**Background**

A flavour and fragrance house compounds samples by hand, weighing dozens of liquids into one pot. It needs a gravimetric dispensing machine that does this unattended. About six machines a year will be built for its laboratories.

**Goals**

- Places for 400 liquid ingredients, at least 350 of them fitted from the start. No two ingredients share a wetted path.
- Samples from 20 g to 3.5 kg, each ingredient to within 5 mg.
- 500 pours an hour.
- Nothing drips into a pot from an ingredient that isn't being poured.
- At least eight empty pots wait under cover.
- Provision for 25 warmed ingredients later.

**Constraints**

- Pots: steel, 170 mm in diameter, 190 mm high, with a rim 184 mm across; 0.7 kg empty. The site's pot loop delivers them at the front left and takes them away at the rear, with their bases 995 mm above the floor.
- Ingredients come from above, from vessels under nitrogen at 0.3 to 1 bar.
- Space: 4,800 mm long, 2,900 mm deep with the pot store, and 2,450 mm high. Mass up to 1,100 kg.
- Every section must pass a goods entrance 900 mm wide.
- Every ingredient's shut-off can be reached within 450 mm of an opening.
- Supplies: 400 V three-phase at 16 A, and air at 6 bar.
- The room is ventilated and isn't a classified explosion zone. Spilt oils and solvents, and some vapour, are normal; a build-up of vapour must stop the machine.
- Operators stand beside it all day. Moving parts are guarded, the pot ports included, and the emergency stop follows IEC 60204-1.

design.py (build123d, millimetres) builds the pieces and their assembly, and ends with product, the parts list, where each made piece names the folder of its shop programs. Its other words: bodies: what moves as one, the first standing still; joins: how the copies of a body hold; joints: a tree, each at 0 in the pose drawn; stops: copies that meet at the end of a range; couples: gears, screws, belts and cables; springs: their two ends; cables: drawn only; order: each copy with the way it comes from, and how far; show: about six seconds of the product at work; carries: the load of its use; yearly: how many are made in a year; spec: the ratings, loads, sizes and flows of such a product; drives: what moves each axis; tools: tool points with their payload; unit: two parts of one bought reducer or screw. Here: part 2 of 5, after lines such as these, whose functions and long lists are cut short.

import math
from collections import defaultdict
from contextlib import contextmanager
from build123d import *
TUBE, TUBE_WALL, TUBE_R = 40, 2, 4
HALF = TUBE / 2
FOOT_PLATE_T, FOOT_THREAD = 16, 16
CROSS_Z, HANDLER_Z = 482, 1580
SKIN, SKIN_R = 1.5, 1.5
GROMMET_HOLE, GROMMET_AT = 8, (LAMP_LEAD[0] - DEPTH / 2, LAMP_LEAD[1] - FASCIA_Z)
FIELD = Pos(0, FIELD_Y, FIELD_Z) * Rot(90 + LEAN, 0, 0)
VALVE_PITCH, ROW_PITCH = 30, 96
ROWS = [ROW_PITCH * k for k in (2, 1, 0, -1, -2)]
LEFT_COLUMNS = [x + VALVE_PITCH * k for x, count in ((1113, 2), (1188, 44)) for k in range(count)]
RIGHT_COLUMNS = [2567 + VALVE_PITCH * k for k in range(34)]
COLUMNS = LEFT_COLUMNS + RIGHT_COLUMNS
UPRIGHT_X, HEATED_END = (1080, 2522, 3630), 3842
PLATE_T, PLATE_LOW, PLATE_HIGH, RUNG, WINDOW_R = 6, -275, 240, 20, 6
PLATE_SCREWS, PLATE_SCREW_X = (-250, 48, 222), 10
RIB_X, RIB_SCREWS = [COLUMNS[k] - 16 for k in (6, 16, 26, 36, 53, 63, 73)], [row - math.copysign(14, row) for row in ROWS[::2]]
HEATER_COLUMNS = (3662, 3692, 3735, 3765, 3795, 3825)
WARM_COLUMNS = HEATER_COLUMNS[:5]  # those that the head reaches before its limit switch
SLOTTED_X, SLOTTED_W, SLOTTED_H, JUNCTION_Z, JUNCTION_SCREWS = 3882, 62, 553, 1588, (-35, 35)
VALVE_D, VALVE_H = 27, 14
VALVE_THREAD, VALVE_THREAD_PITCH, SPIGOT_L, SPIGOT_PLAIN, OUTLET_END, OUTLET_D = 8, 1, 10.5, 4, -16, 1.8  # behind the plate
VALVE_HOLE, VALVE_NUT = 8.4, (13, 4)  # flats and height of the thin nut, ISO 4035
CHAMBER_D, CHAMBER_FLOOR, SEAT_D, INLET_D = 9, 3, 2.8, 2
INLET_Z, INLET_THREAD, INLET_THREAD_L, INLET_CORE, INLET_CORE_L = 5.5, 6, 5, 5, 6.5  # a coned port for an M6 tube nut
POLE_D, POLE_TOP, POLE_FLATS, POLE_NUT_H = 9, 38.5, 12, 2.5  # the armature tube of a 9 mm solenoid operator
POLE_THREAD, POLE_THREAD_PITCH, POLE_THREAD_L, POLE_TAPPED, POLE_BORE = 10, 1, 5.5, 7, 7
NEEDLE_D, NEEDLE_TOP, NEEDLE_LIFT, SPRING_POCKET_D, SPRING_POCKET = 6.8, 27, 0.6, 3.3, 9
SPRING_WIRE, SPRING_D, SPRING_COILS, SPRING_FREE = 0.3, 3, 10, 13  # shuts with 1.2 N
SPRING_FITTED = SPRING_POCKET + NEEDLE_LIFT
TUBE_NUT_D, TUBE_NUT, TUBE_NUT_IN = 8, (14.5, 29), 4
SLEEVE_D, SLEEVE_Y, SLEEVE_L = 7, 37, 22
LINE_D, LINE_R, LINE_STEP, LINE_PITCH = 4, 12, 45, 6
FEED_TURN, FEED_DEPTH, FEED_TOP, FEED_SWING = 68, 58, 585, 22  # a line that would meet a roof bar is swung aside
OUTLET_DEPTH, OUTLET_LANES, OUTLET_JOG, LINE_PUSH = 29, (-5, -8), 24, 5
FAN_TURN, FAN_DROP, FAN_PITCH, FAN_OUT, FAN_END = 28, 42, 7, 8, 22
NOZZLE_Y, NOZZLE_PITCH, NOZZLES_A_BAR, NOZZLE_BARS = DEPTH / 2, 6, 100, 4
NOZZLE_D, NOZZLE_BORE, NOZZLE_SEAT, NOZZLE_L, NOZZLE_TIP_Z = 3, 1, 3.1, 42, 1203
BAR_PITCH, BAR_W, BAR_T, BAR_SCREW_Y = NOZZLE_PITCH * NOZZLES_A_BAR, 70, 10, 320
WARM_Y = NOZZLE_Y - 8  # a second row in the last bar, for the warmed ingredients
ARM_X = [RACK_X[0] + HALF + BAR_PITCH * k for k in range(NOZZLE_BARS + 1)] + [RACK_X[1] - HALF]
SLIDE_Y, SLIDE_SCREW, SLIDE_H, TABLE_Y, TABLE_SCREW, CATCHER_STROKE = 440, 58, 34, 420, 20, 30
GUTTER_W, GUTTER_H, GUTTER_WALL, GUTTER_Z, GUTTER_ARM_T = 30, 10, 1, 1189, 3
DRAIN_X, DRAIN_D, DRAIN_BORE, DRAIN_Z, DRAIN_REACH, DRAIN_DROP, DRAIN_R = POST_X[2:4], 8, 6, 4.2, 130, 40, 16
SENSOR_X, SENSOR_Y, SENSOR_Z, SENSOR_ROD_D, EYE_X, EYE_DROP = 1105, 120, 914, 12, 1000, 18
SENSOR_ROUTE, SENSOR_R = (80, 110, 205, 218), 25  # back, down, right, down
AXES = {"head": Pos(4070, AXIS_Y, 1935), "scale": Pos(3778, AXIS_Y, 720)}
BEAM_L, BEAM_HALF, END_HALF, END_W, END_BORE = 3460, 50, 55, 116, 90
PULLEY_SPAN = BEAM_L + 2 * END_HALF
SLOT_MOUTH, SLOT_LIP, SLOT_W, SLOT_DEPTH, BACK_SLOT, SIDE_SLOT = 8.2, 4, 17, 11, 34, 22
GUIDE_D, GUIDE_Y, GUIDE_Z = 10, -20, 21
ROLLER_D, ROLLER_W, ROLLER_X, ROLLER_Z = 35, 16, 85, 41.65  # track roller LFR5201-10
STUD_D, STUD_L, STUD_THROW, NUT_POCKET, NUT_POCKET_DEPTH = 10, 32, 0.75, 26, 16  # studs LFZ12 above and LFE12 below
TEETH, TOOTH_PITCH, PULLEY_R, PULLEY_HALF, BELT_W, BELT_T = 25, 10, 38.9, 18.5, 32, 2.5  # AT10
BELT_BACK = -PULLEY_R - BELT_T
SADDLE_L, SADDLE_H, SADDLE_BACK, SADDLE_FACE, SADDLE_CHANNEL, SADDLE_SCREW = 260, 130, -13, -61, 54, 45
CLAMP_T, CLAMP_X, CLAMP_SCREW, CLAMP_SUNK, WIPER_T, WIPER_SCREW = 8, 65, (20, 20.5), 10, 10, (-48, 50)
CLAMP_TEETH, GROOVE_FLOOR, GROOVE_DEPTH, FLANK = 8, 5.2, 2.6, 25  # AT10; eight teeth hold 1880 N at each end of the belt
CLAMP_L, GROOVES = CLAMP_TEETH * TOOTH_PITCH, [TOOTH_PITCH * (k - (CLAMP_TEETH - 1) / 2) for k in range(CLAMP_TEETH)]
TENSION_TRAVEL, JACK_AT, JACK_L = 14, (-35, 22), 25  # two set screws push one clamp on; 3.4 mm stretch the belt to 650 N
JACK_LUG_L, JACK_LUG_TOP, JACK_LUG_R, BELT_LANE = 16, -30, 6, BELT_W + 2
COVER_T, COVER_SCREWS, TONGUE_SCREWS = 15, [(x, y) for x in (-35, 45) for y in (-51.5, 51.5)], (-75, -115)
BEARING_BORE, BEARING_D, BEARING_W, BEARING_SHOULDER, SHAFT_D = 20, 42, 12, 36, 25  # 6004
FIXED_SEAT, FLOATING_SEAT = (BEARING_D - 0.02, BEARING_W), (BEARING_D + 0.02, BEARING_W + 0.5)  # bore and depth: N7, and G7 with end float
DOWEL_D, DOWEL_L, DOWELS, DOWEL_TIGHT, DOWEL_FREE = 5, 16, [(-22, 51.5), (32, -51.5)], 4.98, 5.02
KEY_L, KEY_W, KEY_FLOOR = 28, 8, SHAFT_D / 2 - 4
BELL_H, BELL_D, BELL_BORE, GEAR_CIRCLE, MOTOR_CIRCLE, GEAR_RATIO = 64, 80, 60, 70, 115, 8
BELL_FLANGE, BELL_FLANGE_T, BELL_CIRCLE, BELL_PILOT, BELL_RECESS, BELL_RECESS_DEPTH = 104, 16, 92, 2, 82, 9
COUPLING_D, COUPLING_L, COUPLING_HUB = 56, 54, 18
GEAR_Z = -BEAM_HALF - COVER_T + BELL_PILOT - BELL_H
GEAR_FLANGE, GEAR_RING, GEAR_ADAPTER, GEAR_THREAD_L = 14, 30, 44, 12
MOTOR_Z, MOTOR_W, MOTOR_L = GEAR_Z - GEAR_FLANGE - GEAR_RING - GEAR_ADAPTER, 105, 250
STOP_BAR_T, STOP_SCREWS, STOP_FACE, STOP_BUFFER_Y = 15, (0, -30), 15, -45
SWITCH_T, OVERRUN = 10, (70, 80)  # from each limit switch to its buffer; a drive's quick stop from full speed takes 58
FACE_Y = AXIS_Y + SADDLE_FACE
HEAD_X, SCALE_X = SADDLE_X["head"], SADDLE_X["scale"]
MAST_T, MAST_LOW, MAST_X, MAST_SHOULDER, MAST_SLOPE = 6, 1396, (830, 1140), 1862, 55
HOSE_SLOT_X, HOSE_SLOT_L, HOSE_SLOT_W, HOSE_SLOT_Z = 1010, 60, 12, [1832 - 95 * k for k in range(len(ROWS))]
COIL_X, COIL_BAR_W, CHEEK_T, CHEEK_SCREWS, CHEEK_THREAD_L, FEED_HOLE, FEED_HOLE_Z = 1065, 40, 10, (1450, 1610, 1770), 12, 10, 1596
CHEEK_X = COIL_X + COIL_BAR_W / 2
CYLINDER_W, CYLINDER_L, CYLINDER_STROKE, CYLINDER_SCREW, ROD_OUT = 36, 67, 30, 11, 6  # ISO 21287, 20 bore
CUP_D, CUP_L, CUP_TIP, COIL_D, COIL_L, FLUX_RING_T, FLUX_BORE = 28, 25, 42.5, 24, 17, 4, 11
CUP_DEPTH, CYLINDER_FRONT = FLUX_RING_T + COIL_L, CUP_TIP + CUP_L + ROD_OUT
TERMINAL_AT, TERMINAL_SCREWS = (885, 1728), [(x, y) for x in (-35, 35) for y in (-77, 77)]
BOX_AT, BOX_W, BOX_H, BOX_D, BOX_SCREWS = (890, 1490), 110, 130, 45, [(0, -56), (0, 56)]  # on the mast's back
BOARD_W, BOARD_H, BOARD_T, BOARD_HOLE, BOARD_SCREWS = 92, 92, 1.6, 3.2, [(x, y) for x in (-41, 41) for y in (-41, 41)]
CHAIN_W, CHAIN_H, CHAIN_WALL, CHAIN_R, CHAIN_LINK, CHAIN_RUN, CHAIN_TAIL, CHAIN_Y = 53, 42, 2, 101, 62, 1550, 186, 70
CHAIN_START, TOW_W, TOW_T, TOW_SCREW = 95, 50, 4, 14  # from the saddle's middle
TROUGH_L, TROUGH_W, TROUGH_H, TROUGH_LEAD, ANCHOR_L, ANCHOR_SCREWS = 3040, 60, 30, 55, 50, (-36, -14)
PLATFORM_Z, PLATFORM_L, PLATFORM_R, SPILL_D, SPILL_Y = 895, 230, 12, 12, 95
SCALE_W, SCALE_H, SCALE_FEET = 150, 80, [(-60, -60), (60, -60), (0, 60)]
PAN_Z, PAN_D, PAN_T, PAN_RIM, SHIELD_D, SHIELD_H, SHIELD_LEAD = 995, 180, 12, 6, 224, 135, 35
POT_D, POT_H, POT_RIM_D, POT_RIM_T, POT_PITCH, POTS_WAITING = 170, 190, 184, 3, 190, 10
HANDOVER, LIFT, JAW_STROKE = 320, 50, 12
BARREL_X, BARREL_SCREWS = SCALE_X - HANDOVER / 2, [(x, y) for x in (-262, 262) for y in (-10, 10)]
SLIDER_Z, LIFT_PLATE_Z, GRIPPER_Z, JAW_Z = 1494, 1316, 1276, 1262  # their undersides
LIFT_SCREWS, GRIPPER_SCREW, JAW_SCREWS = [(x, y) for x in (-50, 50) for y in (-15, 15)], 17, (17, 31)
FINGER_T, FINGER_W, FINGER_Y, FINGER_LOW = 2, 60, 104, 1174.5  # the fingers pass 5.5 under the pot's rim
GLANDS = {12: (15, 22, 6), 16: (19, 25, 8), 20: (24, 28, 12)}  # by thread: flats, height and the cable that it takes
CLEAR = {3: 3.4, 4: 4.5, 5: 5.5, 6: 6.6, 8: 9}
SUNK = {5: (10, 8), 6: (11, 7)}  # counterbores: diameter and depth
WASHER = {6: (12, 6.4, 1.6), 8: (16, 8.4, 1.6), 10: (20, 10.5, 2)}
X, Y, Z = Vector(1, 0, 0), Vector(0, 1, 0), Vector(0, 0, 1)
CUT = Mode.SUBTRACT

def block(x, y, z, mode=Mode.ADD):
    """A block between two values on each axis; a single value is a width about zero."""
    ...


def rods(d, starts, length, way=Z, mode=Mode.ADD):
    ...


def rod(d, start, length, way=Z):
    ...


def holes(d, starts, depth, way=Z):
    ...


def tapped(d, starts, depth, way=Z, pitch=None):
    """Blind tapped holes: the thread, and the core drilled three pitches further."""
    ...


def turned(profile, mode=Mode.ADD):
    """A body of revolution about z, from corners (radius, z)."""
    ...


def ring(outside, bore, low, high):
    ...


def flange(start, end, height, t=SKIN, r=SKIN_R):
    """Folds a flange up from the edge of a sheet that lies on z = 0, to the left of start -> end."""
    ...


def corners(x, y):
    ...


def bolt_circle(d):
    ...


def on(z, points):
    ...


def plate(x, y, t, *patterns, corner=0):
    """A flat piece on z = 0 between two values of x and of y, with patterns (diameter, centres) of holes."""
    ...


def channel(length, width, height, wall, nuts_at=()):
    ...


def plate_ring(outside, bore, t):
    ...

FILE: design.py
def make_levelling_foot():
    with BuildPart() as foot:
        turned([(0, 0), (40, 0), (40, 8), (14, 22), (12, 36), (FOOT_THREAD / 2, 36), (FOOT_THREAD / 2, 150), (0, 150)])
    return foot.part


# Valve field

def valve_plate(x0, x1, columns, groups):
    """A ladder plate: a rung for each row of valves, and between the rungs a window for each group's lines."""
    x0, x1, first = x0 + 1, x1 - 1, 0
    with BuildPart() as ladder:
        with BuildSketch():
            with Locations((x0, PLATE_LOW)):
                Rectangle(x1 - x0, PLATE_HIGH - PLATE_LOW, align=Align.MIN)
            for count in groups:
                left, right = columns[first] - 11, columns[first + count - 1] + 11
                with Locations(*[(left, row + RUNG) for row in ROWS]):
                    RectangleRounded(right - left, ROW_PITCH - 2 * RUNG, WINDOW_R, align=Align.MIN, mode=CUT)
                first += count
            with Locations((columns[0] - 11, ROWS[-1] - RUNG)):
                RectangleRounded(columns[-1] - columns[0] + 22, ROW_PITCH, WINDOW_R, align=(Align.MIN, Align.MAX), mode=CUT)
            with Locations(*[(x, row) for x in columns for row in ROWS]):
                Circle(VALVE_HOLE / 2, mode=CUT)
            with Locations(*[(x, y) for x in (x0 - 1 + PLATE_SCREW_X, x1 + 1 - PLATE_SCREW_X) for y in PLATE_SCREWS], *[(x, y) for x in RIB_X if x0 < x < x1 for y in RIB_SCREWS]):
                Circle(CLEAR[6] / 2, mode=CUT)  # room to line the plate up with the coils
        extrude(amount=-PLATE_T)
    return ladder.part


def make_left_valve_plate():
    return valve_plate(*UPRIGHT_X[:2], LEFT_COLUMNS, [2, 4] + [5] * 8)


def make_right_valve_plate():
    return valve_plate(*UPRIGHT_X[1:], RIGHT_COLUMNS, [2] + [5] * 6 + [2])


HEATER_SCREWS = [(x, row) for x in HEATER_COLUMNS for row in ROWS]
PROBE_Y, HEATER_INLET = 76, (3790, -20, -PLATE_T - 30)


def make_heated_plate():
    """The places for thirty heated valves, which this machine doesn't have: screws blank them."""
    return plate((UPRIGHT_X[2] + 1, HEATED_END), (PLATE_LOW, PLATE_HIGH), PLATE_T, (CLEAR[8], HEATER_SCREWS),
                 (CLEAR[6], [(UPRIGHT_X[2] + PLATE_SCREW_X, y) for y in PLATE_SCREWS]), corner=3)


def make_heater():
    with BuildPart() as heater:
        block((UPRIGHT_X[2] + HALF + 2, HEATED_END), 2 * (ROWS[0] + RUNG), (-PLATE_T - 16, -PLATE_T))
        holes(8, on(-PLATE_T, HEATER_SCREWS), 12, -Z)
        for d, length in ((12, 14), (16, 62), (9, 86)):
            rod(d, (HEATED_END + (14 if d == 16 else 0), PROBE_Y, -PLATE_T - 8), length - (14 if d == 16 else 0), X)
        with Locations(HEATER_INLET):  # its terminal box and gland
            block(60, (20, 80), 28)
        rod(18, HEATER_INLET, 20, Y)
    return heater.part


def make_warning_sign():
    with BuildPart() as sign:
        with BuildSketch() as outline:
            RegularPolygon(50, 3, rotation=90)
            fillet(outline.vertices(), 4)
        extrude(amount=0.5)
    return sign.part


STUB_R, THREAD_LEAD = NOZZLE_D / 2, 0.7
SEAT_Z = CHAMBER_FLOOR - (SEAT_D - OUTLET_D) / 2  # the foot of the seat, a cone of 90 degrees
INLET_FLOOR = VALVE_D / 2 - INLET_CORE_L


def make_valve_body():
    """The liquid comes in at the top, fills the chamber round the needle, and leaves by the seat and the stub behind the plate.
    The spigot passes through the plate; the body is set with its inlet upright, and a nut from behind clamps it so."""
    r, thread = VALVE_D / 2, VALVE_THREAD / 2
    with BuildPart() as body:
        turned([(OUTLET_D / 2, OUTLET_END), (STUB_R, OUTLET_END), (STUB_R, -SPIGOT_L), (thread - THREAD_LEAD, -SPIGOT_L), (thread, THREAD_LEAD - SPIGOT_L), (thread, 0),
                (r, 0), (r, VALVE_H), (CHAMBER_D / 2, VALVE_H), (CHAMBER_D / 2, CHAMBER_FLOOR),
                (SEAT_D / 2, CHAMBER_FLOOR), (OUTLET_D / 2, SEAT_Z)])
        holes(POLE_THREAD, [(0, 0, VALVE_H)], POLE_TAPPED, -Z)
        for d, depth in ((INLET_THREAD, INLET_THREAD_L), (INLET_CORE, INLET_CORE_L), (INLET_D, r)):
            holes(d, [(0, r, INLET_Z)], depth, -Y)
    return body.part


def make_steel_valve_body():
    return make_valve_body()


def make_armature_tube():
    """The fixed part of the solenoid operator: a sealed tube with the pole in its end. A seal under its hexagon lies on the body."""
    low = VALVE_H - POLE_THREAD_L
    with BuildPart() as pole:
        with BuildSketch(Plane.XY.offset(VALVE_H)):
            RegularPolygon(POLE_FLATS / 2, 6, major_radius=False)
        extrude(amount=POLE_NUT_H)
        rod(POLE_THREAD, (0, 0, low), POLE_THREAD_L)
        rod(POLE_D, (0, 0, low), POLE_TOP - low)
        holes(POLE_BORE, [(0, 0, low)], NEEDLE_TOP + NEEDLE_LIFT - low)
    return pole.part


NEEDLE_SHOULDER = SEAT_Z + (NEEDLE_D - OUTLET_D) / 2


def make_valve_needle():
    """The operator's plunger; its cone shuts the seat."""
    with BuildPart() as needle:
        turned([(0, SEAT_Z - OUTLET_D / 4), (OUTLET_D / 4, SEAT_Z - OUTLET_D / 4), (NEEDLE_D / 2, NEEDLE_SHOULDER), (NEEDLE_D / 2, NEEDLE_TOP), (0, NEEDLE_TOP)])
        holes(SPRING_POCKET_D, [(0, 0, NEEDLE_TOP)], SPRING_POCKET, -Z)
    return needle.part


def make_line_sleeve():
    """A slit marker that carries the ingredient's name; the slit is drawn shut."""
    return plate_ring(SLEEVE_D, LINE_D, SLEEVE_L)


def make_valve_spring():
    return plate_ring(SPRING_D, SPRING_D - 2 * SPRING_WIRE, SPRING_FITTED)


def nozzle_hole(k):
    """Place k of a nozzle bar, from the middle of the arm at its left end."""
    return NOZZLE_PITCH * (k + 0.5), NOZZLE_Y


def nozzle_at(column, row):
    """The tip of a valve's nozzle, and the bar that holds it."""
    bar, k = divmod((column + 1) * len(ROWS) - 1 - row, NOZZLES_A_BAR)
    x, y = nozzle_hole(k)
    return Vector(ARM_X[bar] + x, y, NOZZLE_TIP_Z), bar


def nozzle_bar(*more):
    front = NOZZLE_Y - GUTTER_W / 2
    return plate((0.5, BAR_PITCH - 0.5), (front, front + BAR_W), BAR_T, (NOZZLE_SEAT, [*(nozzle_hole(k) for k in range(NOZZLES_A_BAR)), *more]),
                 (CLEAR[6], [(x, BAR_SCREW_Y) for x in (PLATE_SCREW_X, BAR_PITCH - PLATE_SCREW_X)]))


WARM_HOLES = [(nozzle_hole(k)[0], WARM_Y) for k in range(NOZZLES_A_BAR - len(WARM_COLUMNS) * len(ROWS), NOZZLES_A_BAR)]


def make_nozzle_bar():
    return nozzle_bar()


def make_last_nozzle_bar():
    return nozzle_bar(*WARM_HOLES)


def make_hole_plug():
    """Closes a free nozzle hole; its head lies on the bar."""
    r = NOZZLE_SEAT / 2
    with BuildPart() as plug:
        turned([(0, -BAR_T), (r, -BAR_T), (r, 0), (2.5, 0), (2.5, 2), (0, 2)])
    return plug.part


def make_nozzle():
    return plate_ring(NOZZLE_D, NOZZLE_BORE, NOZZLE_L)


LINE_BORE = NOZZLE_D - 0.06  # PTFE tube 4 x 2.7, drawn throughout with the bore that it has where it is pushed warm over stub and nozzle
OUTLET_SETS = {"A": 0, "B": 2, "C": len(LEFT_COLUMNS)}  # each set of outlet lines serves the columns from this one on


def line_bend(before, corner, after):
    """A bend of the line's radius, as the corners of short straight runs."""
    into, out = (corner - before).normalized(), (after - corner).normalized()
    turn, square = into.get_angle(out), into.cross(out).normalized()
    runs = math.ceil(round(turn) / LINE_STEP)
    start = corner - into * LINE_R * math.tan(math.radians(turn / 2))
    centre, grow = start + square.cross(into) * LINE_R, 1 / math.cos(math.radians(turn / runs / 2))
    return [centre + (start - centre).rotate(Axis((0, 0, 0), square), turn / runs * (k + 0.5)) * grow for k in range(runs)]


def product_line(path):  # the tube's bends are drawn in steps
    with BuildPart() as line:
        with BuildLine() as middle:
            Polyline(path[0], *(p for three in zip(path, path[1:], path[2:]) for p in line_bend(*three)), path[-1])
        with BuildSketch(Plane(path[0], z_dir=path[1] - path[0])):
            Circle(LINE_D / 2)
            Circle(LINE_BORE / 2, mode=CUT)
        sweep(path=middle.line, transition=Transition.RIGHT)
    return line.part


def feed_depth(row):
    return INLET_Z + FEED_DEPTH + LINE_PITCH * row


def feed_path(row):
    """About the axis of the valve's inlet: out of the port, back through the plate's window, and up behind the rack to just above the roof."""
    depth = feed_depth(row)
    return [Vector(0, INLET_FLOOR, 0), Vector(0, FEED_TURN, 0), Vector(0, FEED_TURN, -depth), Vector(0, FEED_TOP - ROWS[row], -depth)]


def make_feed_line(row):  # it runs on to its vessel, which stands apart and is left out
    """Sold with its ferrule and tube nut, which turns on it."""
    (low, high), thread = TUBE_NUT, VALVE_D / 2 - TUBE_NUT_IN
    with BuildPart() as line:
        with BuildSketch():
            Polygon((LINE_D / 2, INLET_FLOOR), (INLET_CORE / 2, thread), (INLET_THREAD / 2, thread), (INLET_THREAD / 2, low), (TUBE_NUT_D / 2, low), (TUBE_NUT_D / 2, high), (LINE_D / 2, high), align=None)
        revolve(axis=Axis.Y)
        add(product_line(feed_path(row)))
    return line.part


def outlet_path(kind, row):
    """From the valve's seat on the plate: off the stub, down a lane beside the feed lines, forward under the lowest rung, and aslant to the nozzle."""
    column, above = OUTLET_SETS[kind], len(ROWS) - 1 - row
    lane, depth, lowest = OUTLET_LANES[row % 2], -OUTLET_DEPTH - LINE_PITCH * above, ROWS[-1] - ROWS[row]
    top, seat = nozzle_at(column, row)[0] + Z * NOZZLE_L, FIELD * Pos(COLUMNS[column], ROWS[row], 0)
    behind = [Vector(lane, -OUTLET_JOG, depth)] if above else []
    return [Vector(0, 0, OUTLET_END + LINE_PUSH), Vector(0, 0, depth), *behind, Vector(lane, lowest - FAN_TURN - LINE_PITCH / 2 * above, depth),
            Vector(-LINE_PITCH, lowest - FAN_DROP - FAN_PITCH * above, FAN_OUT), *((seat.inverse() * Pos(top + Z * z)).position for z in (FAN_END, -LINE_PUSH))]


def make_outlet_line(kind, row):
    return product_line(outlet_path(kind, row))


GUTTER_L = ARM_X[NOZZLE_BARS] - ARM_X[0]


def make_drop_gutter():
    with BuildPart() as gutter:
        add(channel(GUTTER_L, GUTTER_W, GUTTER_H, GUTTER_WALL))
        holes(DRAIN_BORE, [(x - ARM_X[0], GUTTER_W / 2, DRAIN_Z) for x in DRAIN_X], GUTTER_WALL, -Y)
    return gutter.part


def make_drain_pipe():
    """Leads the drips back over the pot's rim, and down behind the scale."""
    with BuildPart() as pipe:
        with BuildLine() as path:
            FilletPolyline((0, 0, 0), (0, DRAIN_REACH, 0), (0, DRAIN_REACH, -DRAIN_DROP), radius=DRAIN_R)
        with BuildSketch(Plane.XZ):
            Circle(DRAIN_D / 2)
            Circle(DRAIN_BORE / 2, mode=CUT)
        sweep(path=path.line)
    return pipe.part


def make_gutter_end():
    return plate(GUTTER_W, (0, GUTTER_H), SKIN)


def make_gutter_arm():
    return plate(30, (NOZZLE_Y + GUTTER_W / 2, TABLE_Y + 32), GUTTER_ARM_T, (CLEAR[5], [(0, TABLE_Y + side * TABLE_SCREW) for side in (-1, 1)]))


def make_catcher_slide():
    with BuildPart() as body:
        block(TUBE, 100, (-22, 0))
        block(TUBE, 2 * SLIDE_SCREW + 14, (-6, 0))
        block((-HALF - 3, -HALF), 40, (-17, -11))  # its position switches
        block(24.2, (-40, 10 + CATCHER_STROKE), (-16.1, -7.9), CUT)
        block(12.2, (-40, 10 + CATCHER_STROKE), (-22, -8), CUT)
        holes(CLEAR[5], [(0, side * SLIDE_SCREW, 0) for side in (-1, 1)], 6, -Z)
    return body.part


def make_catcher_table():
    middle = TABLE_Y - SLIDE_Y
    with BuildPart() as table:
        block(TUBE, (middle - 30, middle + 30), (-SLIDE_H, -22.2))
        block(12, (-40, 10), (-23, -8))
        block(24, (-40, 10), (-16, -8))
        holes(5, [(0, middle + side * TABLE_SCREW, -SLIDE_H) for side in (-1, 1)], 10)
    return table.part


def make_sensor_rod():
    back, down, right, drop = SENSOR_ROUTE
    with BuildPart() as piece:
        with BuildLine() as path:
            FilletPolyline((0, 0, 0), (0, back, 0), (0, back, -down), (right, back, -down), (right, back, -down - drop), radius=SENSOR_R)
        with BuildSketch(Plane.XZ):
            Circle(SENSOR_ROD_D / 2)
        sweep(path=path.line)
    return piece.part


def make_pot_sensor():
    """Hangs on the level run of the rod, and looks at the pot's wall, 130 above the draught shield."""
    with BuildPart() as sensor:
        block(14, (-10, 20), (-EYE_DROP - 8, 8))
        rod(8, (0, 20, -EYE_DROP), 2, Y)
        holes(SENSOR_ROD_D, [(-7, 0, 0)], 14, X)
        block(14, SENSOR_ROD_D, (0, 8), CUT)
    return sensor.part


def make_vapour_sensor():
    """Hangs in a stirrup just over the chamber's floor, where solvent vapour gathers."""
    with BuildPart() as sensor:
        rod(26, (0, 0, 0), 32)
        block((-19, -12), 16, (6, 22))
        block((-19, -16), 16, (6, 48))
        block((-19, 10), 16, (45, 48))
        rod(20, (0, 0, 48), 22)
        block(34, 22, (70, 76))
        rod(5, (8, 0, 60), 8, X)
        rod(14, (16, 0, 60), 6, X)
        holes(SENSOR_ROD_D, [(0, 0, 48)], 30)
    return sensor.part


JUNCTION_GLANDS = [(42 + 21 * column, 20, z) for z in (26, 0, -26) for column in range(5)]  # in its back


def make_junction_box():
    with BuildPart() as box:
        block((0, 140), (-60, 0), 94)
        fillet(box.edges().filter_by(Axis.Y), 6)
        rods(7, [(70 + x, -60, z) for x, z in corners(56, 33)], 2, -Y)
        rods(22, [(x, -30, 47) for x in (72, 122)], 24)
        rods(22, [(x, -30, -47) for x in (52, 88, 124)], 26, -Z)
        rods(15, JUNCTION_GLANDS, 20, -Y)
        holes(5, [(14, 0, z) for z in JUNCTION_SCREWS], 10, -Y)
    return box.part


# Belt axis

def beam_section():
    """The outline and the voids of the beam, as corners (y, z)."""
    def slot(depth_to_y, middle):
        steps = [(0, -SLOT_MOUTH / 2), (SLOT_LIP, -SLOT_MOUTH / 2), (SLOT_LIP, -SLOT_W / 2), (SLOT_DEPTH, -SLOT_W / 2)]
        steps += [(depth, -across) for depth, across in reversed(steps)]
        return [(BEAM_HALF - depth, middle + across) if depth_to_y else (middle - across, BEAM_HALF - depth) for depth, across in steps]
    seat = [(GUIDE_Y + GUIDE_D / 2 * math.cos(a), GUIDE_Z + GUIDE_D / 2 * math.sin(a)) for a in (math.radians(24 - 7.6 * k) for k in range(31))]
    half = [*slot(True, BACK_SLOT), (BEAM_HALF, BEAM_HALF), *slot(False, SIDE_SLOT), (3, BEAM_HALF), (3, 30), (-8, 14), (-12, 14), (-12, seat[0][1]), *seat, (-28, seat[0][1])]
    mirrored = lambda points: [(y, -z) for y, z in reversed(points)]
    side = [(8, 23), (33, 23), (33, 35), (8, 35)]
    middles = [[(45, 19), (35, 19)], [(31, 19), (6, 19), (-4, 8)], [(-12, 10), (-24, 10)]]
    return half + mirrored(half), [side, mirrored(side)] + [void + mirrored(void) for void in middles]


def make_axis_beam():
    outline, voids = beam_section()
    with BuildPart() as beam:
        with BuildSketch(Plane.YZ):
            Polygon(*outline, align=None)
            for void in voids:
                Polygon(*void, align=None, mode=CUT)
        extrude(amount=BEAM_L)
    return beam.part


def make_guide_shaft():
    with BuildPart() as shaft:
        rod(GUIDE_D, (0, 0, 0), BEAM_L, X)
    return shaft.part


def make_slot_nut():
    with BuildPart() as nut:
        block(20, 16, (-SLOT_LIP - 6.5, -SLOT_LIP))
        holes(8, [(0, 0, 0)], SLOT_DEPTH, -Z)
    return nut.part


ROLLERS = corners(ROLLER_X, ROLLER_Z)
ROLLER_FLOOR, NUT_FLOOR = GUIDE_Y - ROLLER_W / 2 - WASHER[STUD_D][2], SADDLE_FACE + NUT_POCKET_DEPTH
ROLLER_POCKET, SADDLE_THREAD_L, WIPER_THREAD_L = ROLLER_D + 4, 20, 13
FIXED_CLAMP, SLIDING_CLAMP = ([(middle + x, z) for x, z in corners(*CLAMP_SCREW)] for middle in (-CLAMP_X, CLAMP_X))
JACKS = [(SADDLE_L / 2, JACK_AT[0], side * JACK_AT[1]) for side in (-1, 1)]


def make_saddle():
    with BuildPart() as saddle:
        block(SADDLE_L, (SADDLE_FACE, SADDLE_BACK), SADDLE_H)
        block(SADDLE_L, (JACK_LUG_TOP, SADDLE_BACK), SADDLE_CHANNEL, CUT)
        block(SADDLE_L, (BELT_BACK, SADDLE_BACK), BELT_LANE, CUT)
        with BuildSketch(Plane.XZ.offset(-JACK_LUG_TOP)):
            RectangleRounded(SADDLE_L - 2 * JACK_LUG_L, SADDLE_CHANNEL, JACK_LUG_R)
        extrude(amount=JACK_LUG_TOP - BELT_BACK, mode=CUT)
        holes(5, JACKS, JACK_L, -X)
        holes(ROLLER_POCKET, [(x, SADDLE_BACK, z) for x, z in ROLLERS], SADDLE_BACK - ROLLER_FLOOR, -Y)
        holes(STUD_D, [(x, SADDLE_FACE, z) for x, z in ROLLERS], ROLLER_FLOOR - SADDLE_FACE, Y)
        holes(NUT_POCKET, [(x, SADDLE_FACE, z) for x, z in ROLLERS], NUT_POCKET_DEPTH, Y)
        for d, depth in ((CLEAR[5], BELT_BACK - SADDLE_FACE), (SUNK[5][0], CLAMP_SUNK)):
            with BuildSketch(Plane.XZ.offset(-SADDLE_FACE)):
                with Locations(*FIXED_CLAMP):
                    Circle(d / 2)
                with Locations(*SLIDING_CLAMP):
                    SlotCenterToCenter(TENSION_TRAVEL, d)
            extrude(amount=-depth, mode=CUT)
        tapped(8, [(x, SADDLE_FACE, z) for x, z in corners(SADDLE_SCREW, SADDLE_SCREW)], SADDLE_THREAD_L, Y)
        for side in (-1, 1):
            tapped(5, [(side * SADDLE_L / 2, WIPER_SCREW[0], end * WIPER_SCREW[1]) for end in (-1, 1)], WIPER_THREAD_L, -side * X)
    return saddle.part


def make_track_roller():
    with BuildPart() as roller:
        ring(ROLLER_D, 12.05, -ROLLER_W / 2 + 0.5, ROLLER_W / 2 - 0.5)
        ring(18, 12.05, -ROLLER_W / 2, ROLLER_W / 2)
        Torus(ROLLER_Z - GUIDE_Z, GUIDE_D / 2 + 0.03, mode=CUT)
    return roller.part


def roller_stud(throw):
    """Its origin is the shoulder under the roller; the socket in its threaded end turns and holds it from the front, which sets the saddle's play."""
    with BuildPart() as stud:
        rod(STUD_D - 0.02, (0, 0, 0), STUD_L, -Z)
        rod(12, (throw, 0, 0), ROLLER_W)
        rod(18, (throw, 0, ROLLER_W), 7)
        with BuildSketch(Plane((throw, 0, ROLLER_W + 7))):
            RegularPolygon(4, 6, major_radius=False)
        extrude(amount=-5, mode=CUT)
        with BuildSketch(Plane.XY.offset(-STUD_L)):
            RegularPolygon(2.5, 6, major_radius=False)
        extrude(amount=6, mode=CUT)
    return stud.part


def make_roller_stud():
    return roller_stud(0)


def make_eccentric_stud():
    return roller_stud(STUD_THROW)


def clamp_blank():
    return plate(CLAMP_L, SADDLE_CHANNEL - 2, CLAMP_T, (5, corners(*CLAMP_SCREW)), corner=1.5)


def make_belt_clamp():
    with BuildPart() as clamp:
        add(clamp_blank())
        with BuildSketch(Plane.XZ):
            with Locations(*[(x, 0) for x in GROOVES]):
                Trapezoid(GROOVE_FLOOR + 2 * GROOVE_DEPTH * math.tan(math.radians(FLANK)), GROOVE_DEPTH, 90 - FLANK, align=(Align.CENTER, Align.MIN))
        extrude(amount=SADDLE_CHANNEL / 2, both=True, mode=CUT)
    return clamp.part


def make_wiper():
    with BuildPart() as wiper:
        with BuildSketch():
            with Locations((SADDLE_FACE, 0)):
                Rectangle(SADDLE_BACK - SADDLE_FACE, SADDLE_H, align=(Align.MIN, Align.CENTER))
            with Locations((BELT_BACK - 1, 0)):
                RectangleRounded(2 * SADDLE_H, 2 * GUIDE_Z + GUIDE_D + 0.8, 2, align=(Align.MIN, Align.CENTER), mode=CUT)
            with Locations(*[(WIPER_SCREW[0], end * WIPER_SCREW[1]) for end in (-1, 1)]):
                Circle(CLEAR[5] / 2, mode=CUT)
        extrude(amount=WIPER_T)
    return wiper.part


BUFFER_Y, BUFFER_L, BUFFER_THREAD_L, COVER_THREAD_L = -51.5, 27, 12, 14
DOWEL_SEAT, DOWEL_PILOT = DOWEL_L / 2 + 1, (4.8, DOWEL_L / 2 + 3)


def make_pulley_housing():
    """Open toward the beam."""
    with BuildPart() as housing:
        with BuildSketch():
            Rectangle(2 * END_HALF, END_W)
            SlotCenterPoint((-END_HALF, 0), (0, 0), END_BORE, mode=CUT)
        extrude(amount=BEAM_HALF, both=True)
        for side in (-1, 1):
            tapped(6, on(side * BEAM_HALF, COVER_SCREWS), COVER_THREAD_L, -side * Z)
            for d, depth in ((DOWEL_TIGHT, DOWEL_SEAT), DOWEL_PILOT):
                holes(d, on(side * BEAM_HALF, DOWELS), depth, -side * Z)
        tapped(6, [(-END_HALF, BUFFER_Y, 0)], BUFFER_THREAD_L, X)
    return housing.part


def bearing_cover(side, gearhead=False):
    """Closes the housing above (side 1) or below; two dowels line it up, and its tongue is bolted in the beam's slot. The upper bearing floats."""
    inside, tongue = side * BEAM_HALF, min(TONGUE_SCREWS) - 20
    seat, depth = FLOATING_SEAT if side > 0 else FIXED_SEAT
    with BuildPart() as cover:
        with BuildSketch(Plane.XY.offset(inside)) as outline:
            Rectangle(2 * END_HALF, END_W)
            with Locations((tongue, SIDE_SLOT)):
                Rectangle(-tongue, 36, align=(Align.MIN, Align.CENTER))
            fillet(outline.vertices(), 8)
        extrude(amount=side * COVER_T)
        holes(seat, [(0, 0, inside)], depth, side * Z)
        for d, deep in ((DOWEL_FREE, DOWEL_SEAT), DOWEL_PILOT):  # blind, so that the dowels are shut in
            holes(d, on(inside, DOWELS), deep, side * Z)
        holes(BEARING_SHOULDER, [(0, 0, inside)], COVER_T, side * Z)
        holes(CLEAR[6], on(inside, COVER_SCREWS), COVER_T, side * Z)
        holes(CLEAR[8], [(x, SIDE_SLOT, inside) for x in TONGUE_SCREWS], COVER_T, side * Z)
        if gearhead:
            with BuildSketch(Plane.XY.offset(inside - COVER_T)):  # the groove that centres the bell
                Circle(BELL_FLANGE / 2)
                Circle(BELL_RECESS / 2 - 0.5, mode=CUT)
            extrude(amount=BELL_PILOT, mode=CUT)
            holes(6, on(inside, bolt_circle(BELL_CIRCLE)), COVER_T, side * Z)
    return cover.part


def make_upper_cover():
    return bearing_cover(1)


def make_lower_cover():
    return bearing_cover(-1)


def make_drive_cover():
    return bearing_cover(-1, gearhead=True)


def make_dowel():
    r, lead = DOWEL_D / 2, 0.5
    with BuildPart() as dowel:
        turned([(0, 0), (r - lead, 0), (r, lead), (r, DOWEL_L - lead), (r - lead, DOWEL_L), (0, DOWEL_L)])
    return dowel.part


def make_bearing_inner_ring():
    return plate_ring(27, BEARING_BORE, BEARING_W)


def make_bearing_outer_ring():
    return plate_ring(BEARING_D, 27.5, BEARING_W)


COUPLING_TOP = -BEAM_HALF - COVER_T - 1
SHAFT_TOP, DRIVE_END, COLLAR_D, COLLAR_TOP = BEAM_HALF + BEARING_W + 1, COUPLING_TOP - COUPLING_HUB, 30, 30


def shaft_profile(low):
    journal, seat, collar = BEARING_BORE / 2 + 0.005, SHAFT_D / 2 - 0.02, COLLAR_D / 2  # k6 for the bearings; the pulley is bonded
    return [(0, low), (journal - 0.5, low), (journal, low + 1), (journal, -BEAM_HALF), (seat - 0.5, -BEAM_HALF), (seat, 1 - BEAM_HALF), (seat, PULLEY_HALF),
            (collar, PULLEY_HALF), (collar, COLLAR_TOP), (SHAFT_D / 2, COLLAR_TOP), (SHAFT_D / 2, BEAM_HALF), (journal, BEAM_HALF), (journal, SHAFT_TOP - 1), (journal - 0.5, SHAFT_TOP), (0, SHAFT_TOP)]


def make_idler_shaft():
    with BuildPart() as shaft:
        turned(shaft_profile(-SHAFT_TOP))
    return shaft.part


def key_way(start, depth, length=KEY_L, width=KEY_W, z=0, mode=CUT):
    """A round-ended key or its seat, from x = start outward."""
    with BuildSketch(Plane.YZ.offset(start)) as outline:
        with Locations((0, z)):
            SlotOverall(length, width, rotation=90)
    extrude(outline.sketch, depth, mode=mode)


def make_drive_shaft():
    with BuildPart() as shaft:
        turned(shaft_profile(DRIVE_END))
        key_way(KEY_FLOOR, 7)  # DIN 6885 A 8 x 7
    return shaft.part


def make_pulley_key():
    with BuildPart() as key:
        key_way(KEY_FLOOR, 7, mode=Mode.ADD)
    return key.part


def make_pulley():
    with BuildPart() as pulley:
        with BuildSketch():
            Circle(PULLEY_R)
            with PolarLocations(PULLEY_R, TEETH):
                Polygon((1, -3.9), (1, 3.9), (-2.5, 2.4), (-2.5, -2.4), align=None, mode=CUT)
        extrude(amount=PULLEY_HALF - 1.5, both=True)
        for side in (-1, 1):
            rod(2 * PULLEY_R + 6, (0, 0, side * PULLEY_HALF), 1.5, -side * Z)
        holes(SHAFT_D, [(0, 0, -PULLEY_HALF)], 2 * PULLEY_HALF)
        block((0, SHAFT_D / 2 + 3.3), KEY_W, 2 * PULLEY_HALF, CUT)
    return pulley.part


def make_toothed_belt():  # its two ends lie in the saddle's clamps; drawn closed and without its teeth
    with BuildPart() as belt:
        with BuildSketch():
            with Locations((-PULLEY_SPAN / 2, 0)):
                SlotCenterToCenter(PULLEY_SPAN, 2 * (PULLEY_R + BELT_T))
                SlotCenterToCenter(PULLEY_SPAN, 2 * PULLEY_R, mode=CUT)
        extrude(amount=BELT_W / 2, both=True)
    return belt.part


SIGHT_HOLE_D, SIGHT_HOLE_Z = 8, 34
BELL_OUTSIDE = [(BELL_D / 2, 0), (BELL_D / 2, BELL_H - BELL_FLANGE_T), (BELL_FLANGE / 2 - 0.02, BELL_H - BELL_FLANGE_T)]
BELL_LEAD = [(BELL_FLANGE / 2 - 0.02, BELL_H - 0.5), (BELL_FLANGE / 2 - 0.52, BELL_H)]
BELL_WELL = [(BELL_RECESS / 2, BELL_H), (BELL_RECESS / 2, BELL_H - BELL_RECESS_DEPTH)]


def make_bell():
    """Stays on the gearhead, whose screws lie in its recess; both come off by the four screws in its flange."""
    with BuildPart() as bell:
        turned([(BELL_BORE / 2 + 0.5, 0), *BELL_OUTSIDE, *BELL_LEAD, *BELL_WELL, (BELL_BORE / 2, BELL_H - BELL_RECESS_DEPTH), (BELL_BORE / 2, 0.5)])
        holes(CLEAR[6], on(0, bolt_circle(GEAR_CIRCLE)), BELL_H)
        holes(CLEAR[6], on(BELL_H, bolt_circle(BELL_CIRCLE)), BELL_FLANGE_T, -Z)
        holes(SIGHT_HOLE_D, [(0, 0, SIGHT_HOLE_Z)], BELL_D, -Y)
    return bell.part

def make_coupling():  # each hub is clamped on its shaft, and they then plug together; drawn as one
    r, bore = COUPLING_D / 2, BEARING_BORE / 2
    with BuildPart() as coupling:
        turned([(bore, 0), (r, 0), (r, -COUPLING_HUB), (r - 1, -COUPLING_HUB), (r - 1, COUPLING_HUB - COUPLING_L), (r, COUPLING_HUB - COUPLING_L), (r, -COUPLING_L), (bore, -COUPLING_L)])
    return coupling.part


RING_TOP, ADAPTER_TOP = GEAR_Z - GEAR_FLANGE, GEAR_Z - GEAR_FLANGE - GEAR_RING


def make_gearhead_flange():
    with BuildPart() as piece:
        ring(BELL_D, 25.2, RING_TOP, GEAR_Z)
        ring(BELL_BORE - 0.04, 25.2, GEAR_Z, GEAR_Z + 3)
        holes(6, on(GEAR_Z, bolt_circle(GEAR_CIRCLE)), GEAR_THREAD_L, -Z)
    return piece.part


def make_gearhead_ring():
    with BuildPart() as piece:
        ring(BELL_D, 62, ADAPTER_TOP, RING_TOP)
    return piece.part


def make_gearhead_adapter():
    with BuildPart() as piece:
        block(MOTOR_W, MOTOR_W, (MOTOR_Z, MOTOR_Z + 22))
        chamfer(piece.edges().filter_by(Axis.Z), 7)
        rod(BELL_D, (0, 0, MOTOR_Z), GEAR_ADAPTER)
        holes(32.2, [(0, 0, MOTOR_Z)], GEAR_ADAPTER)
        holes(95, [(0, 0, MOTOR_Z)], 4)
        holes(8, on(MOTOR_Z, bolt_circle(MOTOR_CIRCLE)), 16)
    return piece.part


def make_gearhead_carrier():
    with BuildPart() as carrier:
        turned([(7, ADAPTER_TOP + 1), (30, ADAPTER_TOP + 1), (30, RING_TOP - 0.1), (12.5, RING_TOP - 0.1), (12.5, GEAR_Z + 3.1), (15, GEAR_Z + 3.1), (15, GEAR_Z + 6),
                (10, GEAR_Z + 6), (10, GEAR_Z + 36), (0, GEAR_Z + 36), (0, RING_TOP - 8), (7, RING_TOP - 8)])
    return carrier.part


def make_gearhead_sun():
    with BuildPart() as sun:
        turned([(9.5, MOTOR_Z + 6), (16, MOTOR_Z + 6), (16, ADAPTER_TOP), (6.5, ADAPTER_TOP), (6.5, RING_TOP - 9), (0, RING_TOP - 9), (0, MOTOR_Z + 41), (9.5, MOTOR_Z + 41)])
    return sun.part


PLUGS = [(x, MOTOR_W / 2 + 24, -MOTOR_L + 36) for x in (-22, 22)]


def make_servo_stator():
    with BuildPart() as motor:
        block(MOTOR_W, MOTOR_W, (-12, 0))
        block(MOTOR_W - 6, MOTOR_W - 6, (-MOTOR_L, 72 - MOTOR_L))
        chamfer(motor.edges().filter_by(Axis.Z), 7)
        rod(MOTOR_W - 1, (0, 0, -MOTOR_L + 72), MOTOR_L - 72)
        for x, y in corners(1, 1):
            block((33 * x, MOTOR_W * x), (33 * y, MOTOR_W * y), (-MOTOR_L, -12), CUT)
        rod(94.95, (0, 0, 0), 3)
        rods(24, PLUGS, 28, -Y)
        block((-10, 32), (-MOTOR_W / 2 + 3, -MOTOR_W / 2 + 2), (16 - MOTOR_L, 50 - MOTOR_L))
        holes(19.2, [(0, 0, 3)], MOTOR_L - 10, -Z)
        holes(56.6, [(0, 0, -29.9)], 130.2, -Z)
        holes(CLEAR[8], on(0, bolt_circle(MOTOR_CIRCLE)), 12, -Z)
    return motor.part


def make_servo_rotor():
    with BuildPart() as rotor:
        rod(19, (0, 0, 40), MOTOR_L + 20, -Z)
        rod(56, (0, 0, -30), 130, -Z)
    return rotor.part


def make_buffer():
    with BuildPart() as buffer:
        turned([(0, -10), (3, -10), (3, 0), (9, 0), (9, BUFFER_L - 4), (6, BUFFER_L), (0, BUFFER_L)])
    return buffer.part


def make_end_stop():
    with BuildPart() as stop:
        block((STOP_SCREWS[-1] - STOP_FACE, STOP_FACE), (STOP_BUFFER_Y - 11, 14), (0, STOP_BAR_T))
        holes(CLEAR[8], [(x, 0, 0) for x in STOP_SCREWS], STOP_BAR_T)
        tapped(6, [(STOP_FACE, STOP_BUFFER_Y, STOP_BAR_T / 2)], BUFFER_THREAD_L, -X)
    return stop.part


def make_limit_switch():
    with BuildPart() as switch:
        block(26, (-12, 14), (0, SWITCH_T))
        block(26, (SADDLE_BACK - SIDE_SLOT + 2, -11), (3, 14))
        holes(CLEAR[8], [(0, 0, 0)], SWITCH_T)
    return switch.part


# Head carriage

def make_mast():
    """A broad plate; at each row the hoses pass through a slot to the cylinder behind it."""
    left, right = MAST_X
    top = AXES["head"].position.Z + SADDLE_SCREW + 11
    with BuildPart() as mast:
        with BuildSketch() as outline:
            Polygon((left, MAST_LOW), (right, MAST_LOW), (right, top), (left + MAST_SLOPE, top), (left, MAST_SHOULDER), align=None)
            fillet(outline.vertices(), 6)
            with Locations((HEAD_X, AXES["head"].position.Z)):
                with Locations(*corners(SADDLE_SCREW, SADDLE_SCREW)):
                    Circle(CLEAR[8] / 2, mode=CUT)
                with Locations((-ROLLER_X, -ROLLER_Z), (ROLLER_X, -ROLLER_Z)):
                    Circle(NUT_POCKET / 2, mode=CUT)  # for the socket on the eccentric studs' nuts
                with Locations(*SLIDING_CLAMP):
                    SlotCenterToCenter(TENSION_TRAVEL, CLEAR[6], mode=CUT)  # for the key, when the belt is tensioned
            for middle, pattern in ((TERMINAL_AT, TERMINAL_SCREWS), (BOX_AT, BOX_SCREWS)):
                with Locations(middle):
                    with Locations(*pattern):
                        Circle(5 / 2, mode=CUT)
            with Locations(*[(HOSE_SLOT_X, z) for z in HOSE_SLOT_Z]):
                SlotOverall(HOSE_SLOT_L, HOSE_SLOT_W, rotation=90, mode=CUT)
            with Locations(*[(CHEEK_X + CHEEK_T / 2, z) for z in CHEEK_SCREWS]):
                Circle(CLEAR[6] / 2, mode=CUT)  # room to line the coils up with the rows
            with Locations((BOX_AT[0] - next(iter(BOX_ENTRIES))[0], FEED_HOLE_Z)):
                Circle(FEED_HOLE / 2, mode=CUT)  # for the lead from the board to the valve terminal
        extrude(amount=MAST_T)
    return mast.part


CYLINDER_SCREWS, CYLINDER_REAR = corners(CYLINDER_SCREW, CYLINDER_SCREW), CYLINDER_FRONT + CYLINDER_L
BAR_SCREWS = [(x, row + y) for row in ROWS for x, y in CYLINDER_SCREWS]


def cheek_blank():
    """Stands square behind the mast; its x is the machine's y, its y the machine's z."""
    low, high = ((FIELD * Pos(0, y, CYLINDER_FRONT + 20)).position for y in (ROWS[-1] - 24, ROWS[0] + 24))
    with BuildPart() as cheek:
        with BuildSketch():
            Polygon((FACE_Y, low.Z), (low.Y, low.Z), (high.Y, high.Z), (FACE_Y, high.Z + 20), align=None)
        extrude(amount=CHEEK_T)
    return cheek.part


def make_cylinder_cheek():
    with BuildPart() as cheek:
        add(cheek_blank())
        tapped(5, [(FACE_Y, z, CHEEK_T / 2) for z in CHEEK_SCREWS], CHEEK_THREAD_L, X)
    return cheek.part


def make_cylinder_bar():
    """Leans as the valve plates do; the cylinders stand on it by their rear faces."""
    return plate(COIL_BAR_W, 2 * ROWS[0] + CYLINDER_W, MAST_T, (CLEAR[5], BAR_SCREWS))


CYLINDER_PORTS = [(-CYLINDER_W / 2 - 14, 0, z) for z in (10, CYLINDER_L - 10)]
CYLINDER_SWITCH = (-3, CYLINDER_W / 2 + 2, CYLINDER_L / 2)


def make_coil_cylinder():
    with BuildPart() as cylinder:
        block(CYLINDER_W, CYLINDER_W, (0, CYLINDER_L))
        chamfer(cylinder.edges().filter_by(Axis.Z), 3)
        rods(10, CYLINDER_PORTS, 15, X)
        block(6, (CYLINDER_W / 2, CYLINDER_W / 2 + 4), (8, CYLINDER_L - 8))  # its position switches
        holes(10.1, [(0, 0, 0)], 16)
        holes(20.1, [(0, 0, 14)], CYLINDER_STROKE + 10)
        holes(5, on(CYLINDER_L, CYLINDER_SCREWS), 12, -Z)
    return cylinder.part


CUP_THREAD, CUP_STUD, ROD_THREAD_L, LEAD_HOLE_D, LEAD_HOLE_Z = 6, 10, 14, 4, CUP_DEPTH - 4
CUP_RELIEF = (2.3, 2)  # radius and width


def make_coil_piston():
    with BuildPart() as piston:
        rod(10, (0, 0, -ROD_OUT), ROD_OUT + 14 + CYLINDER_STROKE)
        rod(20, (0, 0, 14 + CYLINDER_STROKE), 10)
        holes(CUP_THREAD, [(0, 0, -ROD_OUT)], ROD_THREAD_L)
    return piston.part


def make_coil_cup():
    """The iron path round the coil: from the valve's pole through its floor and wall to the flux ring in its mouth."""
    r, neck, end = CUP_THREAD / 2, CUP_L + CUP_RELIEF[1], CUP_L + CUP_STUD
    with BuildPart() as cup:
        turned([(COIL_D / 2 + 0.5, 0), (CUP_D / 2, 0), (CUP_D / 2, CUP_L), (CUP_RELIEF[0], CUP_L), (CUP_RELIEF[0], neck), (r, neck), (r, end - 0.7), (r - 0.7, end), (0, end),
                (0, CUP_DEPTH), (COIL_D / 2, CUP_DEPTH), (COIL_D / 2, 0.5)])
        holes(LEAD_HOLE_D, [(0, 0, LEAD_HOLE_Z)], CUP_D, -X)
    return cup.part


FLUX_MOUTH = [(FLUX_BORE / 2 + 1.5, 0), (FLUX_BORE / 2, 1.5)]


def make_flux_ring():
    """Leads the flux into the needle, 1 mm clear of the valve's tube."""
    r = COIL_D / 2 - 0.03
    with BuildPart() as flux_ring:
        turned([*FLUX_MOUTH, (FLUX_BORE / 2, FLUX_RING_T), (r, FLUX_RING_T), (r, 0)])
    return flux_ring.part


def make_magnet_coil():
    return plate_ring(COIL_D - 0.1, FLUX_BORE + 0.4, COIL_L)


TERMINAL_PORTS = [[(62, 48 - 24 * k, z) for z in (14, 34)] for k in range(5)]
TERMINAL_INPUTS = [(-60, 48 - 24 * k, 24) for k in range(5)]
TERMINAL_AIR, TERMINAL_PLUG, TERMINAL_BUS = ((x, -97, 26) for x in (20, 0, -20))


def make_valve_terminal():
    with BuildPart() as terminal:
        block(100, 170, (0, 14))
        block(56, 170, (0, 44))
        for k in range(5):
            block(100, (37 - 24 * k, 59 - 24 * k), (0, 50))
        rods(10, [port for pair in TERMINAL_PORTS for port in pair], 13, -X)
        rods(10, TERMINAL_INPUTS, 11, X)
        rods(14, [TERMINAL_AIR, TERMINAL_PLUG, TERMINAL_BUS], 13, Y)
        rods(22, [(x, 84, 28) for x in (-15, 15)], 68, Y)
        holes(CLEAR[5], on(0, TERMINAL_SCREWS), 14)
    return terminal.part


BOX_WALL, BOX_BOSS = 3, 9
BOX_ENTRIES = {(x, y * BOX_H / 2, 26): thread for x, y, thread in ((-30, 1, 16), (28, 1, 20), (30, -1, 16), (-30, -1, 16))}
COIL_LEAD_D, COIL_LEADS = 3, [(3.5 * math.cos(a), 3.5 * math.sin(a)) for a in (math.radians(72 * k) for k in range(5))]
LID_BOSSES = corners(BOX_W / 2 - 7, BOX_H / 2 - 7)


def make_board_box():
    with BuildPart() as box:
        block(BOX_W, BOX_H, (0, BOX_D))
        fillet(box.edges().filter_by(Axis.Z), 5)
        block(BOX_W - 2 * BOX_WALL, BOX_H - 2 * BOX_WALL, (BOX_WALL, BOX_D), CUT)
        rods(7, on(0, BOARD_SCREWS), BOX_BOSS)
        rods(10, on(0, LID_BOSSES), BOX_D)
        holes(3, on(2, BOARD_SCREWS), BOX_BOSS)
        holes(4, on(BOX_D, LID_BOSSES), 12, -Z)
        holes(CLEAR[5], on(0, BOX_SCREWS), BOX_WALL)
        for (x, y, z), thread in BOX_ENTRIES.items():
            rod(thread + 6, (x, y, z), 6, Y * -math.copysign(1, y))
            holes(thread, [(x, y, z)], 6, Y * -math.copysign(1, y))
    return box.part


def make_board_box_lid():
    return plate(BOX_W, BOX_H, BOX_WALL, (CLEAR[4], LID_BOSSES), corner=5)


def make_coil_board():
    return plate(BOARD_W, BOARD_H, BOARD_T, (BOARD_HOLE, BOARD_SCREWS))


def make_gland(thread, leads=None):
    """With leads, its insert has a hole for each."""
    flats, height, cable = GLANDS[thread]
    neck, cap = 0.4 * flats, 0.56 * flats
    with BuildPart() as gland:
        with BuildSketch():
            RegularPolygon(flats / 2, 6, major_radius=False)
        extrude(amount=3.5)
        turned([(0, -8), (thread / 2, -8), (thread / 2, 0), (neck, 0), (neck, 5.5), (cap, 5.5), (cap, height - 6), (cap - 0.5, height - 5), (neck, height), (0, height)])
        holes(COIL_LEAD_D if leads else cable, on(-8, leads or [(0, 0)]), height + 8)
    return gland.part


def make_chain_loop():
    """The half turn of the chain and two links before it, which roll along at half the carriage's speed; its origin is where it leaves the trough."""
    outer = CHAIN_R + CHAIN_H / 2
    joints = [Pos(0, 0, outer) * Rot(0, 36 * k, 0) * Pos(0, 0, CHAIN_R) for k in range(1, 6)] + [Pos(-CHAIN_LINK, 0, CHAIN_H / 2)]
    with BuildPart() as loop:
        for wall, side, mode in ((0, 0, Mode.ADD), (CHAIN_WALL, 5, CUT)):
            with BuildSketch(Plane.XZ) as band:
                with Locations((0, outer)):
                    Circle(outer - wall)
                    Circle(outer - CHAIN_H + wall, mode=CUT)
                    Rectangle(outer, 2 * outer, align=(Align.MIN, Align.CENTER), mode=Mode.INTERSECT)
                with Locations((0, wall)):
                    Rectangle(2 * CHAIN_LINK, CHAIN_H - 2 * wall, align=(Align.MAX, Align.MIN))
            extrude(band.sketch, CHAIN_W / 2 - side, both=True, mode=mode)
        with Locations(*joints):
            Box(26, CHAIN_W - 12, CHAIN_H + 4, mode=CUT)
            with Locations((0, -CHAIN_W / 2, 0), (0, CHAIN_W / 2, 0)):
                Box(2, 3, CHAIN_H + 4, mode=CUT)
    return loop.part


def make_chain_anchor():
    with BuildPart() as anchor:
        block((-ANCHOR_L, 0), CHAIN_W, (0, 4))
        block((0, 10), CHAIN_W, (0, CHAIN_H))
        holes(CLEAR[5], [(x, 0, 0) for x in ANCHOR_SCREWS], 4)
        holes(CHAIN_H - 12, [(0, 0, CHAIN_H / 2)], 10, X)
    return anchor.part


def make_chain_end():
    with BuildPart() as end:
        block((0, TOW_W), CHAIN_W, (1, 9))
        block((0, 10), CHAIN_W, (-CHAIN_H, 1))
        holes(CHAIN_H - 12, [(0, 0, -CHAIN_H / 2)], 10, X)
        holes(5, [(TOW_W / 2 + side * TOW_SCREW, 0, 9) for side in (-1, 1)], 8, -Z)
    return end.part


def make_tow_arm():
    return plate((0, TOW_W), (-CHAIN_W / 2, FACE_Y - MAST_T - CHAIN_Y), TOW_T, (CLEAR[5], [(TOW_W / 2 + side * TOW_SCREW, 0) for side in (-1, 1)]))


# Scale carriage, handler and conveyor

PLATFORM_Y = FACE_Y + PLATFORM_R
PLATFORM_MIDDLE = PLATFORM_Y - NOZZLE_Y


def make_scale_bracket():
    """Upside down: the platform lies on z = 0, and its web is bolted to the saddle."""
    drop = PLATFORM_Z - AXES["scale"].position.Z
    with BuildPart() as bracket:
        block(SADDLE_L, (-PLATFORM_L, 0), (0, MAST_T))
        flange((SADDLE_L / 2, 0), (-SADDLE_L / 2, 0), drop + SADDLE_H / 2, MAST_T, PLATFORM_R)
        holes(CLEAR[8], [(x, PLATFORM_R, drop + z) for x, z in corners(SADDLE_SCREW, SADDLE_SCREW)], MAST_T, Y)
        holes(CLEAR[5], [(x, PLATFORM_MIDDLE - y, 0) for x, y in SCALE_FEET], MAST_T)
        holes(NUT_POCKET, [(side * ROLLER_X, PLATFORM_R, drop + ROLLER_Z) for side in (-1, 1)], MAST_T, Y)
        holes(SPILL_D, [(0, PLATFORM_MIDDLE - SPILL_Y, 0)], MAST_T)  # lets a spill out of the draught shield
        with BuildSketch(Plane.XZ.offset(-PLATFORM_R)):
            with Locations(*[(x, drop + z) for x, z in SLIDING_CLAMP]):
                SlotCenterToCenter(TENSION_TRAVEL, CLEAR[6])
        extrude(amount=-MAST_T, mode=CUT)
    return bracket.part


def make_draught_shield():
    with BuildPart() as shield:
        ring(SHIELD_D, SHIELD_D - 2 * SKIN, 0, SHIELD_H)
        holes(GROMMET_HOLE, [(0, 0, SHIELD_LEAD)], SHIELD_D, X)
    return shield.part


SPIGOT_Z = PAN_Z - PLATFORM_Z - PAN_T


def make_scale_case():
    with BuildPart() as case:
        block(SCALE_W, SCALE_W, (0, SCALE_H))
        fillet(case.edges().filter_by(Axis.Z), 6)
        block(SCALE_W - 4, SCALE_W - 16, (12, SCALE_H - 2), CUT)
        holes(20, [(0, 0, SCALE_H)], 2, -Z)
        holes(5, on(0, SCALE_FEET), 10)
    return case.part


def make_weigh_cell():
    """One block: the fixed base, two guides between flexures, the load receiver, and the lever with its coil."""
    with BuildPart() as cell:
        block((-70, 14), 56, (16, 72))
        block((-70, -48), 56, (12, 16))
        block((-48, -12), 56, (21, 67), CUT)
        block((-48, 56), 12, (40, 48))
        holes(8, [(x, -28, z) for x in (-46, -14) for z in (21, 67)], 56, Y)
        rod(30, (48, 0, 30), 26)
        rod(14, (0, 0, 72), SPIGOT_Z - 72)
        holes(6, [(0, 0, SPIGOT_Z)], 14, -Z)
    return cell.part


PAN_WELL = [(PAN_D / 2 - 2, PAN_RIM), (POT_D / 2 + 1, 0)]  # leads the pot in


def make_scale_pan():
    with BuildPart() as pan:
        turned([(0, -PAN_T), (PAN_D / 2, -PAN_T), (PAN_D / 2, PAN_RIM), *PAN_WELL, (0, 0)])
        holes(CLEAR[6], [(0, 0, 0)], PAN_T, -Z)
        holes(SUNK[6][0], [(0, 0, 0)], SUNK[6][1], -Z)
    return pan.part


def make_pot():
    r, rim = POT_D / 2, POT_H - POT_RIM_T
    with BuildPart() as pot:
        turned([(0, 0), (r - 4, 0), (r, 4), (r, rim), (POT_RIM_D / 2, rim), (POT_RIM_D / 2, POT_H), (r - 0.6, POT_H), (r - 0.6, 4.3), (r - 4.3, 0.6), (0, 0.6)])
    return pot.part


def make_handover_barrel():
    reach = HANDOVER / 2 + 60
    with BuildPart() as barrel:
        block(500, 50, (-50, 0))
        block(544, 50, (-8, 0))
        block(HANDOVER + 60, (25, 29), (-19, -13))  # its position switches
        holes(25.2, [(-reach, 0, -25)], 2 * reach, X)
        block(2 * reach, 8.2, (-50, -25), CUT)
        holes(CLEAR[5], on(0, BARREL_SCREWS), 8, -Z)
    return barrel.part


def make_handover_slider():
    low = SLIDER_Z - HANDLER_Z + HALF
    with BuildPart() as slider:
        block(120, 50, (low, -50.1))
        block(120, 8, (-51, -25))
        rod(25, (-60, 0, -25), 120, X)
        holes(5, on(low, LIFT_SCREWS), 12)
    return slider.part


LIFT_H = 108
LIFT_OUT = SLIDER_Z - LIFT_PLATE_Z


def make_lift_cylinder():
    with BuildPart() as body:
        block(84, 36, (-LIFT_H, 0))
        block(112, 46, (-8, 0))
        block((17, 23), (18, 22), (8 - LIFT_H, -20))  # its position switches
        holes(12.1, [(x, 0, -LIFT_H) for x in (-30, 0, 30)], LIFT_H - 10)
        holes(25.1, [(0, 0, 8 - LIFT_H)], LIFT + 10)
        holes(CLEAR[5], on(0, LIFT_SCREWS), 8, -Z)
    return body.part


def make_lift_plate():
    with BuildPart() as yoke:
        block(84, 50, (-LIFT_OUT, 12 - LIFT_OUT))
        rods(12, [(x, 0, -LIFT_OUT) for x in (-30, 30)], LIFT_OUT - LIFT - 12)
        rod(12, (0, 0, -LIFT_OUT), LIFT_OUT - LIFT_H + 10)
        rod(25, (0, 0, 8 - LIFT_H), 10)
        holes(5, [(0, side * GRIPPER_SCREW, -LIFT_OUT) for side in (-1, 1)], 12)
    return yoke.part


JAW_Y = (8, 40)


def make_gripper():
    with BuildPart() as body:
        block(50, 112, (0, LIFT_PLATE_Z - GRIPPER_Z))
        block((25, 29), (-40, 0), (25, 31))  # its position switches
        for side in (-1, 1):
            travel = (side * JAW_Y[0], side * (JAW_Y[1] + JAW_STROKE))
            block(14.2, travel, (0, 8), CUT)
            block(22.2, travel, (5.9, 14.1), CUT)
        holes(CLEAR[5], [(side * GRIPPER_SCREW, 0, 0) for side in (-1, 1)], LIFT_PLATE_Z - GRIPPER_Z)
    return body.part


def make_gripper_jaw():
    with BuildPart() as jaw:
        block(14, JAW_Y, (JAW_Z - GRIPPER_Z, 7))
        block(22, JAW_Y, (6, 14))
        holes(5, [(0, y, JAW_Z - GRIPPER_Z) for y in JAW_SCREWS], 11)
    return jaw.part


FINGER_H = JAW_Z - FINGER_LOW
